Subject: Braking resistor for our small servo drives

Hello,

We build packaging machines with small servo axes. When an axis stops, the motor feeds energy back and the drive trips on overvoltage. We need a flat braking resistor to bolt beside each drive, 20,000 a year.

The drive sets the electrical side: 72 ohm within 5%, and up to 780 V DC. A hard stop puts in 1,600 J at full voltage, and the average over a cycle is 120 W. The air is at 0 to 50 °C and free to move. A guard keeps hands away, so the body may run hot. Machines are hosed down, so we need IP65. Each unit must pass 2,500 V AC for one second between leads and body.

Our steel panels already have four M4 threads on a 204 x 60 mm rectangle. The body must lie flat on the panel, take its earth through those screws, and stay within 240 x 90 x 17 mm, screw heads excepted. Keep it under 600 g, because some panels ride on moving carriages. We bond a temperature sensor, 10 mm wide and 5.5 mm high, to the body; it must not stand outside the body's outline.

Two leads should leave at one short end, 22 mm apart to suit our cable comb, with at least 450 mm free. They go into terminals for 1.5 mm² wire. Fitters do tug them, so allow for 60 N.

The works cost should be 12 euros or less. Nobody will repair it; we replace it whole.

It will be built at our components plant, which has moulding, machining, winding, presswork, welding and potting. Castings, ceramics, extrusions, plating, cut insulation and standard hardware come from the usual suppliers.

Regards,
Purchasing and machine design

# The design

## What a stop does to the resistor

At 780 V the current is 780 / 72 = 10.8 A and the power 780² / 72 = 8.45 kW, so 1,600 J arrives in 0.19 s. The safe assumption is that the wire must store it all. The average of 120 W is a separate case: √(120 / 72) = 1.3 A rms, with all the heat leaving through the housing.

Water, 780 V and a hot wire share a body at most 17 mm thick. Most choices follow from that.

## Getting eight metres of wire into a flat body

Nickel-chromium wire of 0.4 mm has 8.7 ohm/m, so 72 ohm takes 8.3 m. It weighs 8,300 x 0.126 mm² x 0.0084 = 8.8 g. With no heat lost, a stop raises it by 1,600 / (8.8 x 0.45) = 404 K.

| Choice | Option | Result |
|---|---|---|
| Wire | 0.3 mm | 4.7 m, 2.8 g: with no heat lost, a stop would raise it about 1,270 K. Rejected |
| | 0.5 mm | 13 m, about 137 turns: even a 240 mm body gives only about 1.25 mm pitch, with under 0.5 mm between 0.8 mm notches. Rejected |
| | **0.4 mm** | 87 turns at 1.7 mm pitch |
| Former | Ceramic tubes | A 17 mm body leaves room for an 8 mm tube: 314 turns, or three tubes of 105 turns with extra joints. Rejected on cost |
| | **Flat card** | About 95 mm of wire a turn, one winding |
| Body | Cast tray and lid | About 530 mm of joint round the cavity. Rejected |
| | **Closed extruded section** | Two end joints, 254 mm together |
| Ends | Gasket and screws | A screw down the web meets a fixing hole after 3.65 mm. Rejected |
| | **Cast seal, staked plate** | No screws or threads |
| Fill | Loose quartz sand | About 97 K across 3.1 mm at 0.3 W/mK. Rejected |
| | **Potting cement** | About 36 K at 0.8 W/mK, and it holds the turns |

## One section for cavity, screws and sensor

The housing is 216 x 80 x 15 mm with a cavity of 10.4 x 53 mm. Its broad walls are 1.8 mm, measured under the grooves on the front. Nine shallow grooves add some surface there; the back stays flat for the panel.

Webs of 7 mm close the cavity above and below. The 4.7 mm fixing holes cross these webs, with 1.15 mm of metal left to the cavity, so a screw never opens a water path. A 10 mm land round each hole is kept free of anodising. A 9 mm washer touches about 42 mm² of bare metal outside the hole's chamfer and earths the body.

Outside each web is a channel 11.4 mm wide and 6.5 mm deep, which takes the sensor. The channels also keep the mass down: filled solid, they would add 148 mm² x 216 x 0.0027 = 86 g and take the unit to 606 g.

## Bringing both leads out at one end

The winding ends at the far end, so its current has to come back. An insulated return lead would run near the winding, at about 250 °C, the limit of its PTFE. A bare stainless strip, 6 x 0.4 mm, runs back between two mica cards instead. A second, identical strip serves the other pole and helps to space the cards. Four tubular rivets clamp the stack of 1 + 0.4 + 1 mm.

One millimetre of mica separates the turns from the opposite strip. Where no card lies between opposite poles, the closest pair is a rivet head and an end turn, 6.4 mm apart.

Each strip ends in two crimp barrels, one for the lead's strands and one for its insulation. A tug therefore goes into the riveted, potted strip rather than the fine wire.

## Insulation that still lets heat out

Two folded mica channels, 0.5 mm thick, nest into a sleeve round the element. They lap by 6.6 mm at each edge, so no corner is open. Mica strips of 1 mm guard the two narrow edges and centre the cards. Mica plates close the ends.

From the turns to each broad wall there is 3.1 mm of cement and 0.5 mm of mica. At 120 W over 148 x 43 x 2 mm of winding, the flux is 9.4 kW/m², and the two layers take about 52 K.

## Room for hot silicone

Each end has a 3.2 mm silicone plug, cast in place and bonded to the walls. Over 200 K it grows by about 3.2 x 0.0009 x 200 = 0.6 mm. If it filled the space to the end plate it would push on the stakes, so 0.8 mm of air is left. The plate rests on 0.6 mm ledges in the webs. The stakes are lips punched from the wall ends: six short ones at the blind end and two long ones at the lead end.

At the lead end a silicone collar fills the space between each 2 mm lead and its 5 mm hole, keeping the metal edge off the insulation.

## Materials and processes at 20,000 a year

| Piece | Material | Process | What it asks of the shape |
|---|---|---|---|
| Housing | Aluminium 6063-T6 | Extrude, saw, drill, mill end seats, anodise, stake | One section, 0.4 mm corner radii, shallow grooves |
| End plates | Aluminium 5052-H32, 1.5 mm | Stamp, tumble, anodise | Rounded corners, no burr at the leads |
| Cards, edge liners, inner plates | Mica sheet | Die-cut | Flat outlines, 0.9 mm left between notches |
| Broad liners | Flexible mica sheet | Die-cut, fold hot | 1 mm inside radius on 0.5 mm sheet |
| Terminals | Stainless steel 430 | Progressive die, crimp | One thickness, left bare for welding |
| Winding | Nichrome | Form turn by turn to the notches, weld | Even pitch, long weld ends |
| Filler | Quartz-filled cement | Pour, shake, set, dry | One end open and upward |
| Seals | Silicone | Pour and cure | A closed floor below |

Bought in: nickel-plated steel rivets, 2.5 mm, and AWG16 leads in etched PTFE, to which the silicone bonds.

## Closing it from the blind end first

1. Lay both terminals between the cards and rivet them.
2. Wind and weld the wire, then crimp and weld the leads. Measure the resistance while the wire can still be reached.
3. Add the edge liners and close the sleeve round them.
4. Set the inner blind plate in the housing, cast the blind seal, then fit and stake its end plate.
5. Turn the housing over, slide in the element, pour the cement and dry it.
6. Close the two notched inner plates round the leads and cast the lead seal with its collars.
7. Thread the lead end plate over the leads while the collars are wet. Cure, stake and test.

## Check against the brief

- **Resistance, 72 ohm within 5%:** to be tested. The wire length gives 72 ohm; pulled flat in the notches it gives about 70. That leaves little for a low reel, so each element is measured.
- **780 V and the 2,500 V test:** to be tested. The nearest bare live metal to the housing is the insulation crimp, 2.8 mm away, including 0.5 mm of mica. In the end plate's holes, the lead's own insulation and 1.5 mm of silicone must hold the voltage.
- **1,600 J stop:** to be tested. Starting near 250 °C, the wire reaches at most about 655 °C; the mica is rated for 700 °C.
- **120 W at 0 to 50 °C:** to be tested. With about 0.04 m² at 20 W/m²K the body rises 150 K, to 200 °C. That area includes the back, so the panel must carry off its share of the heat, and the test needs a panel like the machine's. Seals and leads are rated for 250 °C. The resistor's full rating of 200 W would by the same sum give a rise of 250 K; it needs cool, moving air and its own test.
- **IP65:** to be tested. It rests on the silicone's bond, as nothing squeezes the seal.
- **Size:** met, 216 x 80 x 15 mm against 240 x 90 x 17 mm.
- **Mass:** met, 520 g with leads, under the 600 g limit.
- **Panel:** met, 4.7 mm holes on 204 x 60 mm and a flat back.
- **Earth through the screws:** contact resistance to be tested.
- **Sensor:** met, 10 x 5.5 mm in an 11.4 x 6.5 mm channel.
- **Leads:** met, 510 mm free where 450 mm is needed, 22 mm apart at one end, 1.3 mm² of copper.
- **60 N tug:** to be tested. In-plane bending at the strand barrel's root is 60 x 1 / (0.4 x 4² / 6) = 56 MPa; the cement must stop the barrel twisting.
- **20,000 a year:** to be tested. Extrusion and dies suit this volume; forming the wire turn by turn is slow, and its cycle time must be measured.
- **12 euros:** not costed. The single section, flat die-cut mica, one winding and stakes serve it, but material, bought-in parts and labour must be added up before release.

The trade-offs are a very hot body and no repair. Overload protection isn't built in, and that stays open. The drive or an external device must cut off a lasting overload. As a drive whose brake transistor has stuck on cannot do that, release needs a cut-off outside the drive. At the full 8.45 kW the wire passes 700 °C in about 0.2 s, so a fault test with that cut-off must first show no fire, burst or live body. This need is missed so far. A hard stop draws the same 10.8 A for 0.19 s, so a cut-off that goes by current and time alone can hardly let the stop pass and still save the wire. What trips it, how soon it opens and where it breaks the supply must be worked out with the machine designers. The model doesn't have it.

design.py (build123d, millimetres) builds the pieces and their assembly, and ends with product, the parts list, where each made piece names the folder of its shop programs. Its other words: bodies: what moves as one, the first standing still; joins: how the copies of a body hold; flexible: thin and springy; order: each copy with the way it comes from, and how far; stands: false if it is held, hung or bolted down; mounted: what a wall, door or bench holds; set: formed after fitting; part_of: the larger machine; in_place: wound, tied or threaded where it sits; yearly: how many are made in a year; spec: the ratings, loads, sizes and flows of such a product; tools: tool points with their payload; harnesses: wires and cables with their ends, holds and runs, cut to length.

FILE: design.py
"""Flat aluminium-housed braking resistor: 72 ohm, 200 W, 780 V DC, IP65."""
from math import degrees, hypot, radians

from build123d import *


OHMS, WATTS, VOLTS = 72, 200, 780
AMPS = round((WATTS / OHMS) ** 0.5, 1)

# Housing: x through the thickness, y along the length, z up
LENGTH, HEIGHT, THICK = 216, 80, 15
WALL, CHANNEL_FLOORS, CORNER_R = 1.8, 67, 0.4
GROOVES, GROOVE_PITCH, GROOVE_DEPTH, GROOVE_MOUTH, GROOVE_FLOOR = 9, 5, 1, 3.5, 2.2
HOLE_D, HOLE_Y, HOLE_Z, HOLE_CHAMFER = 4.7, 204, 60, 0.3  # for four M4 screws
EARTH_LAND = 10  # bare of anodising round each hole, on both faces, for an ISO 7089 M4 washer or earth lug
CAVITY_W, CAVITY_H = THICK - 2 * WALL - GROOVE_DEPTH, 53
CAVITY_X = -GROOVE_DEPTH / 2  # a full wall stays under the grooves

# Stakes: a punch dents the end of the wall and pushes a lip over the end plate
STAKES, STAKE_PITCH, RECESS = 3, 15, 0.5
DENT_L, DENT_W = 6.5, 1.2
LIP_L, LIP_W, LIP_SHIFT = 5.6, 1.4, 0.2
LONG_DENT_L, LONG_LIP_L = 35, 30  # one long stake on each side of the lead end

# End closures: each plate lies in a milled seat, on a ledge in either web
PLATE_W, PLATE_H, PLATE_PLAY = CAVITY_W, 54, 0.2
PLATE_R = 0.8  # the corner that the seat's cutter leaves
PLATE_T, SEAL_T = 1.5, 3.2
SEAL_ROOM = 0.8  # air under each end plate, into which the hot silicone swells
SEAT_W, SEAT_H, SEAT_DEPTH = PLATE_W + PLATE_PLAY, PLATE_H + PLATE_PLAY, RECESS + PLATE_T
PLATE_Y = LENGTH / 2 - SEAT_DEPTH
SEAL_Y = PLATE_Y - SEAL_ROOM - SEAL_T

# Leads: AWG16 nickel-plated copper in PTFE for 250 C, etched so that the cast seal bonds to it
LEAD_D, LEAD_PITCH = 2, 22
LEAD_L, LEAD_HOLE, LEAD_SLOT = 510, 5, 2.4
SAG_AT, SAGS = 120, (5, 1)
SLACKS, LEAD_BARE = (3, 1), 1

# Mica box: all mica is phlogopite sheet for 700 C, the broad liners of its flexible, glass-backed grade
MICA_THIN, MICA_THICK, MICA_PLAY = 0.5, 1, 0.6
FLANGE, FOLD_R = 8.5, 1  # the broad liners' flanges lap by 6.6
EDGE_PLAY = 0.4  # round an edge liner inside the broad liners
LINER_H = CAVITY_H - MICA_PLAY - MICA_THIN
BOX_L, BOX_W = 2 * (SEAL_Y - MICA_THICK), CAVITY_W - 2 * MICA_THIN
BOX_H = CAVITY_H - MICA_PLAY - 2 * (2 * MICA_THIN + EDGE_PLAY + MICA_THICK)  # between the edge liners

# Winding: 8.3 m of annealed NiCr 80/20 at 8.7 ohm a metre gives 72 ohm
WIRE_D, WIRE_BEND_R = 0.4, 1
TURNS, TURN_PITCH = 87, 1.7
STEP = TURN_PITCH / 2  # over each edge the wire steps on by half a pitch
FIRST_TURN_Y = (TURNS - 0.5) * STEP
LAST_TURN_Y = FIRST_TURN_Y - TURNS * TURN_PITCH

# Carrier cards: their middle lies at CARD_Y
CARD_L, CARD_H, CARD_R, CARD_Y = 174, 46, 0.3, -2.5
SHOULDER_L, TENON_L, TENON_PLAY = 10, 5, 0.2
NOTCH_W, NOTCH_DEPTH = 0.8, 1.5
RIVET_D, RIVET_WALL, RIVET_HEAD, RIVET_ROLL = 2.5, 0.3, 3.8, 3.5  # DIN 7340, for a grip of 2.2 to 2.5
RIVET_HOLE, RIVET_SPAN = 2.7, 164

# Terminals: two rails run between the cards, space them, and stand out as a tab at each end
STRIP_T, RAIL_W, RAIL_Z, TERMINAL_R = 0.4, 6, 7, 0.3
TAB_L, WELD_L = 6, 4  # the resistance wire lies WELD_L on its tab
WRAP, BEND_K, BARREL_OPEN = 300, 0.43, 0.5  # a barrel's bore is BARREL_OPEN wider before it is crimped
CRIMP_Y, CRIMP_L, CRIMP_BORE = 90.5, 4, 1.2  # barrel round the lead's strands
GRIP_Y, GRIP_L, GRIP_BORE = 95.5, 3, 1.8  # barrel round its insulation
BARRELS = (CRIMP_Y, CRIMP_L, CRIMP_BORE), (GRIP_Y, GRIP_L, GRIP_BORE)

CARRIER_T = 2 * MICA_THICK + STRIP_T
TURN_X, TURN_Z = (CARRIER_T + WIRE_D) / 2, CARD_H / 2 - NOTCH_DEPTH
GRIP_X = (STRIP_T + GRIP_BORE) / 2

# Flat pieces are built lying down, and stand along the cavity, either edge up, or across it
CAVITY = Pos(CAVITY_X, 0, HEIGHT / 2)
ELEMENT = CAVITY * Pos(0, CARD_Y, 0)
ALONG = Rot(0, -90, 0)
SIDES = ALONG, Rot(0, 90, 0)
BLIND_END, LEAD_END = CAVITY * Rot(90, 0, 0), CAVITY * Rot(-90, 0, 0)
RIVET_PLACES = GridLocations(2 * RAIL_Z, RIVET_SPAN, 2, 2).locations


def housing_section():
    with BuildSketch() as section:
        Rectangle(THICK, HEIGHT)
        with Locations((CAVITY_X, 0)):
            Rectangle(CAVITY_W, CAVITY_H, mode=Mode.SUBTRACT)
        with GridLocations(0, HEIGHT, 1, 2):  # edge channels
            Rectangle(THICK - 2 * WALL, HEIGHT - CHANNEL_FLOORS, mode=Mode.SUBTRACT)
        with Locations((THICK / 2, 0)), GridLocations(0, GROOVE_PITCH, 1, GROOVES):
            Polygon((0, GROOVE_MOUTH / 2), (-GROOVE_DEPTH, GROOVE_FLOOR / 2), (-GROOVE_DEPTH, -GROOVE_FLOOR / 2),
                    (0, -GROOVE_MOUTH / 2), align=None, mode=Mode.SUBTRACT)
        fillet(section.vertices(), CORNER_R)
    return section.sketch


def end_faces():
    return [Plane((CAVITY_X, end * LENGTH / 2, 0), x_dir=(1, 0, 0), z_dir=(0, end, 0)) for end in (-1, 1)]


def make_housing_blank():
    """The extrusion, cut to length, drilled and milled, before it is staked."""
    with BuildPart() as blank:
        with BuildSketch(Plane.XZ):
            add(housing_section())
        extrude(amount=LENGTH / 2, both=True)
        with Locations(Plane.YZ.offset(THICK / 2)), GridLocations(HOLE_Y, HOLE_Z, 2, 2):
            CounterSinkHole(HOLE_D / 2, HOLE_D / 2 + HOLE_CHAMFER, counter_sink_angle=90)
        with BuildSketch(*end_faces()):
            RectangleRounded(SEAT_W, SEAT_H, PLATE_R)
        extrude(amount=-SEAT_DEPTH, mode=Mode.SUBTRACT)
    return blank.part


def make_housing():
    with BuildPart() as housing:
        add(make_housing_blank())
        stakes = (STAKES, DENT_L, LIP_L), (1, LONG_DENT_L, LONG_LIP_L)
        for end_face, (count, dent_l, lip_l) in zip(end_faces(), stakes):
            with BuildSketch(end_face), GridLocations(SEAT_W, STAKE_PITCH, 2, count):
                Ellipse(DENT_W, dent_l / 2)
            extrude(amount=-RECESS, mode=Mode.SUBTRACT)
            with BuildSketch(end_face), GridLocations(SEAT_W - 2 * LIP_SHIFT, STAKE_PITCH, 2, count):
                Ellipse(LIP_W / 2, lip_l / 2)
            extrude(amount=-RECESS)
    return housing.part


def cavity_plate(thickness, play=0):
    with BuildPart() as plate:
        with BuildSketch():
            RectangleRounded(CAVITY_W - play, CAVITY_H - play, CORNER_R)
        extrude(amount=thickness)
    return plate.part


def make_blind_end_plate():
    with BuildPart() as plate:
        with BuildSketch():
            RectangleRounded(PLATE_W, PLATE_H, PLATE_R)
        extrude(amount=PLATE_T)
    return plate.part


def make_lead_end_plate():
    with BuildPart() as plate:
        add(make_blind_end_plate())
        with GridLocations(0, LEAD_PITCH, 1, 2):
            Hole(LEAD_HOLE / 2)
    return plate.part


def make_inner_blind_plate():
    return cavity_plate(MICA_THICK, MICA_PLAY)


def make_inner_lead_plate():
    """Two of these, notched from opposite sides, close round the leads."""
    with BuildPart() as plate:
        add(cavity_plate(MICA_THIN, MICA_PLAY))
        with BuildSketch(), GridLocations(0, LEAD_PITCH, 1, 2):
            SlotCenterPoint((CAVITY_W / 2, 0), (0, 0), LEAD_SLOT)
        extrude(amount=MICA_THIN, mode=Mode.SUBTRACT)
    return plate.part


def make_blind_seal():
    """Self-bonding silicone paste for 250 C, cured in place: it seals by its bond and is not squeezed."""
    return cavity_plate(SEAL_T)


def make_lead_seal():
    """A collar of the paste stands round each lead; the end plate goes over it wet, and it bushes the hole."""
    with BuildPart() as seal:
        add(make_blind_seal())
        with BuildSketch(Plane.XY.offset(SEAL_T)), GridLocations(0, LEAD_PITCH, 1, 2):
            Circle(LEAD_HOLE / 2)
        extrude(amount=SEAL_ROOM + PLATE_T)
        with GridLocations(0, LEAD_PITCH, 1, 2):
            Hole(LEAD_D / 2)
    return seal.part


def make_broad_liner():
    """A channel: two of them nest into a sleeve that has no open corner."""
    with BuildPart() as liner:
        with BuildSketch(Plane.XZ) as section:
            Rectangle(LINER_H, FLANGE, align=(Align.CENTER, Align.MIN))
            with Locations((0, MICA_THIN)):
                Rectangle(LINER_H - 2 * MICA_THIN, FLANGE, align=(Align.CENTER, Align.MIN), mode=Mode.SUBTRACT)
            fillet(section.vertices().group_by(Axis.Y)[1], FOLD_R)
            fillet(section.vertices().group_by(Axis.Y)[0], FOLD_R + MICA_THIN)
        extrude(amount=BOX_L / 2, both=True)
    return liner.part


def make_edge_liner():
    """Its slots take the cards' tenons, and so keep the element in the middle of the sleeve."""
    with BuildPart() as liner:
        with BuildSketch():
            Rectangle(BOX_W - 2 * EDGE_PLAY, BOX_L)
            with Locations((0, CARD_Y)), GridLocations(0, CARD_L - SHOULDER_L, 1, 2):
                Rectangle(CARRIER_T + TENON_PLAY, TENON_L + 2 * CARD_R + TENON_PLAY, mode=Mode.SUBTRACT)
        extrude(amount=MICA_THICK)
    return liner.part


def make_carrier_card():
    """At each corner a shoulder carries the edge liner clear of the turns, and a tenon stands in its slot.
    The second card lies end for end, which staggers each pair of notches along the wire's slant."""
    with BuildPart() as card:
        with BuildSketch() as outline:
            Rectangle(CARD_H, CARD_L)
            with GridLocations(0, CARD_L - SHOULDER_L, 1, 2):
                Rectangle(BOX_H, SHOULDER_L)
                Rectangle(BOX_H + 2 * MICA_THICK, TENON_L)
            fillet(outline.vertices(), CARD_R)
            for edge, count in ((1, TURNS), (-1, TURNS + 1)):
                with Locations((edge * CARD_H / 2, -edge * STEP / 4)), GridLocations(0, TURN_PITCH, 1, count):
                    SlotOverall(2 * NOTCH_DEPTH, NOTCH_W, mode=Mode.SUBTRACT)
            with Locations(RIVET_PLACES):
                Circle(RIVET_HOLE / 2, mode=Mode.SUBTRACT)
        extrude(amount=MICA_THICK)
    return card.part


def wing_length(bore):
    return radians(WRAP) * (bore / 2 + BEND_K * STRIP_T)


def terminal_outline():
    """The rail, with the roots of the two barrels, which reach to the lead's axis."""
    with BuildSketch() as outline:
        with Locations((RAIL_Z, -CARD_L / 2 - TAB_L)):
            Rectangle(RAIL_W, TAB_L + CARD_L / 2 + GRIP_Y + GRIP_L / 2, align=(Align.CENTER, Align.MIN))
        for y, length, _ in BARRELS:
            with Locations((RAIL_Z, y)):
                Rectangle(LEAD_PITCH / 2 - RAIL_Z, length, align=(Align.MIN, Align.CENTER))
        fillet(outline.vertices().filter_by_position(Axis.X, 0, RAIL_Z + RAIL_W / 2), TERMINAL_R)
        with Locations((RAIL_Z, 0)), GridLocations(0, RIVET_SPAN, 1, 2):
            Circle(RIVET_HOLE / 2, mode=Mode.SUBTRACT)
    return outline.sketch


def make_terminal(opened=0):
    """As crimped on its lead; before that, the bores of its barrels stand further open."""
    with BuildPart() as terminal:
        extrude(terminal_outline(), amount=STRIP_T)
        for y, length, bore in BARRELS:
            radius = (bore + opened) / 2
            with BuildSketch(Plane.YZ.offset(LEAD_PITCH / 2)), Locations((y, STRIP_T / 2)):
                Rectangle(length, STRIP_T)
            revolve(axis=Axis((LEAD_PITCH / 2, 0, STRIP_T + radius), (0, -1, 0)),
                    revolution_arc=degrees(wing_length(bore) / (radius + BEND_K * STRIP_T)))
    return terminal.part


def make_rivet():
    """Tubular rivet, as set."""
    with BuildPart() as rivet:
        Cylinder(RIVET_D / 2, CARRIER_T)
        for side, across in ((1, RIVET_HEAD), (-1, RIVET_ROLL)):  # flange and rolled end as flat rings
            with Locations((0, 0, side * (CARRIER_T + RIVET_WALL) / 2)):
                Cylinder(across / 2, RIVET_WALL)
        Hole(RIVET_D / 2 - RIVET_WALL)
    return rivet.part


def wire_path():
    """From the upper rail at the lead end round the cards to the lower rail, which leads the current back."""
    def tail(end, turn_y):
        on_tab, tip_y, z = (STRIP_T + WIRE_D) / 2, CARD_L / 2 + TAB_L, end * RAIL_Z
        return [(on_tab, end * tip_y, z), (on_tab, end * (tip_y - WELD_L), z), (TURN_X, end * (CARD_L / 2 + WIRE_D), z),
                (TURN_X, turn_y, end * (TURN_Z - NOTCH_DEPTH)), (TURN_X, turn_y, end * TURN_Z)]

    with BuildLine() as path:
        FilletPolyline(*tail(1, FIRST_TURN_Y), radius=WIRE_BEND_R)
        for half_turn in range(2 * TURNS):
            edge = (-1) ** half_turn
            x, y, z = edge * TURN_X, FIRST_TURN_Y - half_turn * STEP, edge * TURN_Z
            if half_turn:
                Line((x, y, -z), (x, y, z))
            # One half round through each pair of notches, where taut wire lies flatter
            TangentArc((x, y, z), (-x, y - STEP, z), tangent=(0, 0, edge))
        FilletPolyline(*reversed(tail(-1, LAST_TURN_Y)), radius=WIRE_BEND_R)
    return path.wire()


def make_winding():
    path = wire_path()
    with BuildPart() as winding:
        with BuildSketch(Plane(path @ 0, z_dir=path % 0)):
            Circle(WIRE_D / 2)
        sweep(path=path)
    return winding.part


def make_filler():
    """Quartz-filled potting cement for 1000 C: it sets hard round the element and bonds to the mica."""
    with BuildPart() as filler:
        with Locations((0, -CARD_Y, 0)):
            Box(BOX_W, BOX_L, BOX_H)
        Box(CARRIER_T, CARD_L, BOX_H, mode=Mode.SUBTRACT)
        Box(2 * TURN_X + WIRE_D, WIRE_D - 2 * LAST_TURN_Y, BOX_H, mode=Mode.SUBTRACT)
        with Locations([Rot(a, 0, 0) * Pos(0, FIRST_TURN_Y, RAIL_Z - WIRE_D) for a in (0, 180)]):
            Box(TURN_X + WIRE_D / 2, CARD_L / 2 + TAB_L - FIRST_TURN_Y, BOX_H, align=Align.MIN, mode=Mode.SUBTRACT)
        with Locations([ALONG * place for place in RIVET_PLACES]):
            Cylinder(RIVET_HEAD / 2, CARRIER_T + 2 * RIVET_WALL, mode=Mode.SUBTRACT)
        for side in SIDES:
            extrude(side * terminal_outline(), amount=STRIP_T / 2, both=True, mode=Mode.SUBTRACT)
        with BuildSketch(Plane.XZ.offset(CRIMP_L / 2 - CRIMP_Y)):
            with Locations((-GRIP_X / 2, LEAD_PITCH / 2), (GRIP_X / 2, -LEAD_PITCH / 2)):
                SlotCenterToCenter(GRIP_X, GRIP_BORE + 3 * STRIP_T)
        extrude(amount=-BOX_L, mode=Mode.SUBTRACT)
    return filler.part


if __name__ == "__main__":
    inner_lead_plate, broad_liner, edge_liner = make_inner_lead_plate(), make_broad_liner(), make_edge_liner()
    card, terminal, rivet = make_carrier_card(), make_terminal(), make_rivet()
    assembly = Compound(children=[
        Pos(0, 0, HEIGHT / 2) * make_housing(),  # Housing-1
        BLIND_END * Pos(0, 0, PLATE_Y) * make_blind_end_plate(),  # Blind end plate-1
        BLIND_END * Pos(0, 0, SEAL_Y) * make_blind_seal(),  # Blind seal-1
        BLIND_END * Pos(0, 0, BOX_L / 2) * make_inner_blind_plate(),  # Inner blind plate-1
        LEAD_END * Pos(0, 0, PLATE_Y) * make_lead_end_plate(),  # Lead end plate-1
        LEAD_END * Pos(0, 0, SEAL_Y) * make_lead_seal(),  # Lead seal-1
        LEAD_END * Pos(0, 0, BOX_L / 2) * inner_lead_plate,  # Inner lead plate-1
        LEAD_END * Pos(0, 0, BOX_L / 2 + MICA_THIN) * Rot(0, 0, 180) * inner_lead_plate,  # Inner lead plate-2
        *[CAVITY * side * Pos(MICA_THIN / 2, 0, -CAVITY_W / 2) * broad_liner for side in SIDES],  # Broad liner
        *[CAVITY * Rot(0, a, 0) * Pos(0, 0, BOX_H / 2) * edge_liner for a in (180, 0)],  # Edge liner
        *[ELEMENT * ALONG * Rot(a, 0, 0) * Pos(0, 0, STRIP_T / 2) * card for a in (0, 180)],  # Carrier card
        *[ELEMENT * side * Pos(0, 0, -STRIP_T / 2) * terminal for side in SIDES],  # Terminal
        *[ELEMENT * ALONG * place * rivet for place in RIVET_PLACES],  # Rivet
        ELEMENT * make_winding(),  # Winding-1
        ELEMENT * make_filler(),  # Filler-1
    ])


def lead(n, colour, net):
    """One lead, open at its end. Its strands are crimped and resistance-welded in the terminal's first barrel;
    the second grips its insulation; from there it steps over to the middle, in the cement, and passes the seal."""
    side, along = (-1) ** n, [0, 1, 0]
    x, z = CAVITY_X - side * GRIP_X, (HEIGHT + side * LEAD_PITCH) / 2
    seal_y, tip_y = SEAL_Y + SEAL_T / 2, LENGTH / 2 + LEAD_L
    return {
        "name": f"{colour.title()} lead", "after": "Winding-1",
        "ends": {"tab": {"on": f"Terminal-{n + 1}", "by": "weld", "at": [x, CARD_Y + CRIMP_Y, z], "out": along},
                 "drive": {"by": "open", "at": [CAVITY_X - side * LEAD_PITCH / 2, tip_y - SLACKS[n], LEAD_D],
                           "out": [0, -1, 0]}},
        "holds": {"grip": {"by": f"Terminal-{n + 1}", "at": [x, CARD_Y + GRIP_Y, z], "along": along},
                  "seal": {"by": "Lead seal-1", "at": [CAVITY_X, seal_y, z], "along": along, "after": "Lead seal-1"}},
        "runs": [["tab", GRIP_Y - CRIMP_Y - LEAD_BARE, "grip", hypot(seal_y - CARD_Y - GRIP_Y, GRIP_X), "seal",
                  tip_y - seal_y, [CAVITY_X, LENGTH / 2 + SAG_AT, z - SAGS[n]], "drive"]],
        "wires": [[net, "tab.1", "drive.1", f"AWG16 PTFE 1000 V {colour}", AMPS]],
    }


LINERS = ["Broad liner-1", "Broad liner-2", "Edge liner-1", "Edge liner-2"]
RIVETS = [f"Rivet-{n}" for n in range(1, 5)]
MICA = {"material": "mica sheet", "finish": "#c9bfa3 plastic"}

product = {
    "name": "Aluminium-housed braking resistor",
    "yearly": 20000,
    "pieces": {
        "Housing": {"folder": "housing", "material": "aluminium 6063-T6", "finish": "aluminium", "set": True},
        "Blind end plate": {"folder": "blind_end_plate", "material": "aluminium 5052-H32", "finish": "aluminium"},
        "Lead end plate": {"folder": "lead_end_plate", "material": "aluminium 5052-H32", "finish": "aluminium"},
        "Blind seal": {"folder": "blind_seal", "material": "silicone", "finish": "light grey rubber"},
        "Lead seal": {"folder": "lead_seal", "material": "silicone", "finish": "light grey rubber"},
        "Inner blind plate": {"folder": "inner_blind_plate", **MICA},
        "Inner lead plate": {"folder": "inner_lead_plate", **MICA},
        "Broad liner": {"folder": "broad_liner", **MICA},
        "Edge liner": {"folder": "edge_liner", **MICA},
        "Carrier card": {"folder": "carrier_card", **MICA},
        "Terminal": {"folder": "terminal", "material": "stainless steel 430", "finish": "stainless steel", "set": True},
        "Winding": {"folder": "winding", "material": "nichrome", "finish": "stainless steel", "flexible": True},
        "Filler": {"folder": "filler", "material": "cement", "finish": "#e6dcc3 plastic"},
        "Rivet": {"bought": "tubular rivet 2.5 x 0.3 x 4, DIN 7340, steel, grips 2.5", "material": "steel",
                  "finish": "nickel", "grams": 0.1, "set": True},  # nickel-plated: it runs too hot for zinc
    },
    "bodies": {"frame": []},
    "joins": [
        ["Housing-1", "Blind end plate-1", "stake"], ["Housing-1", "Lead end plate-1", "stake"],
        ["Winding-1", "Terminal-1", "weld"], ["Winding-1", "Terminal-2", "weld"],  # resistance spot welds
        *[[copy, "Carrier card-1", "stake"] for copy in RIVETS],
        # The silicone is its own adhesive; it also bonds the inner plates that it shuts in
        ["Blind seal-1", "Housing-1", "glue"],
        *[["Lead seal-1", copy, "glue"] for copy in ("Housing-1", "Lead end plate-1")],
        # The cement bonds to the mica as it sets
        *[["Filler-1", copy, "glue"] for copy in (*LINERS, "Carrier card-1", "Carrier card-2")],
    ],
    "order": [
        {"group": "element", "steps": [
            {"put": ["Carrier card-1"]},
            {"put": ["Terminal-1", "Terminal-2"], "from": [1, 0, 0], "travel": 10},
            {"put": ["Carrier card-2"], "from": [1, 0, 0], "travel": 10},
            {"put": RIVETS, "from": [-1, 0, 0], "travel": 10},
            {"put": ["Winding-1"], "in_place": "wound"},
            {"put": ["Edge liner-1"], "from": [0, 0, -1], "travel": 10},
            {"put": ["Edge liner-2"], "from": [0, 0, 1], "travel": 10},
            {"put": ["Broad liner-1"], "from": [1, 0, 0], "travel": 15},
            {"put": ["Broad liner-2"], "from": [-1, 0, 0], "travel": 15},
        ]},
        {"put": ["Housing-1"]},
        {"put": ["Inner blind plate-1"], "from": [0, -1, 0], "travel": 15},  # on a fixture post until sealed
        {"put": ["Blind seal-1"], "in_place": "poured"},
        {"put": ["Blind end plate-1"], "from": [0, -1, 0], "travel": 15},
        # The sleeve goes in closed onto the edge liners, with play all round; the cement spreads it to the walls
        {"put": ["@element"], "from": [0, 1, 0], "travel": LENGTH},
        {"put": ["Filler-1"], "in_place": "poured"},
        {"put": ["Inner lead plate-1"], "path": [[0, 15, 0], [-15, 0, 0]]},
        {"put": ["Inner lead plate-2"], "path": [[0, 15, 0], [15, 0, 0]]},
        {"put": ["Lead seal-1"], "in_place": "poured"},
        {"put": ["Lead end plate-1"], "from": [0, 1, 0], "travel": LEAD_L + SEAT_DEPTH},  # over both leads
    ],
    "harnesses": [lead(0, "white", "BR+"), lead(1, "black", "BR-")],
    "stands": False,
    "mounted": ["Housing-1"],
    "part_of": "servo drive system",
    "spec": {
        "size": [THICK, LENGTH, HEIGHT], "grams": 520,
        "mates": [["Housing-1", f"holes {HOLE_Y}x{HOLE_Z}"]],
        "swap": {"pull": [1, 0, 0], "grip": "Housing-1", "live": False, "tools": True},
        "ohms": OHMS, "volts": VOLTS, "hz": 0, "amps": AMPS, "ka": round(VOLTS / OHMS / 1000, 3),
        "watts": WATTS, "watts_lost": WATTS, "cooling": "AN", "ip": 65, "hot": {"Winding-1": 400},
    },
}
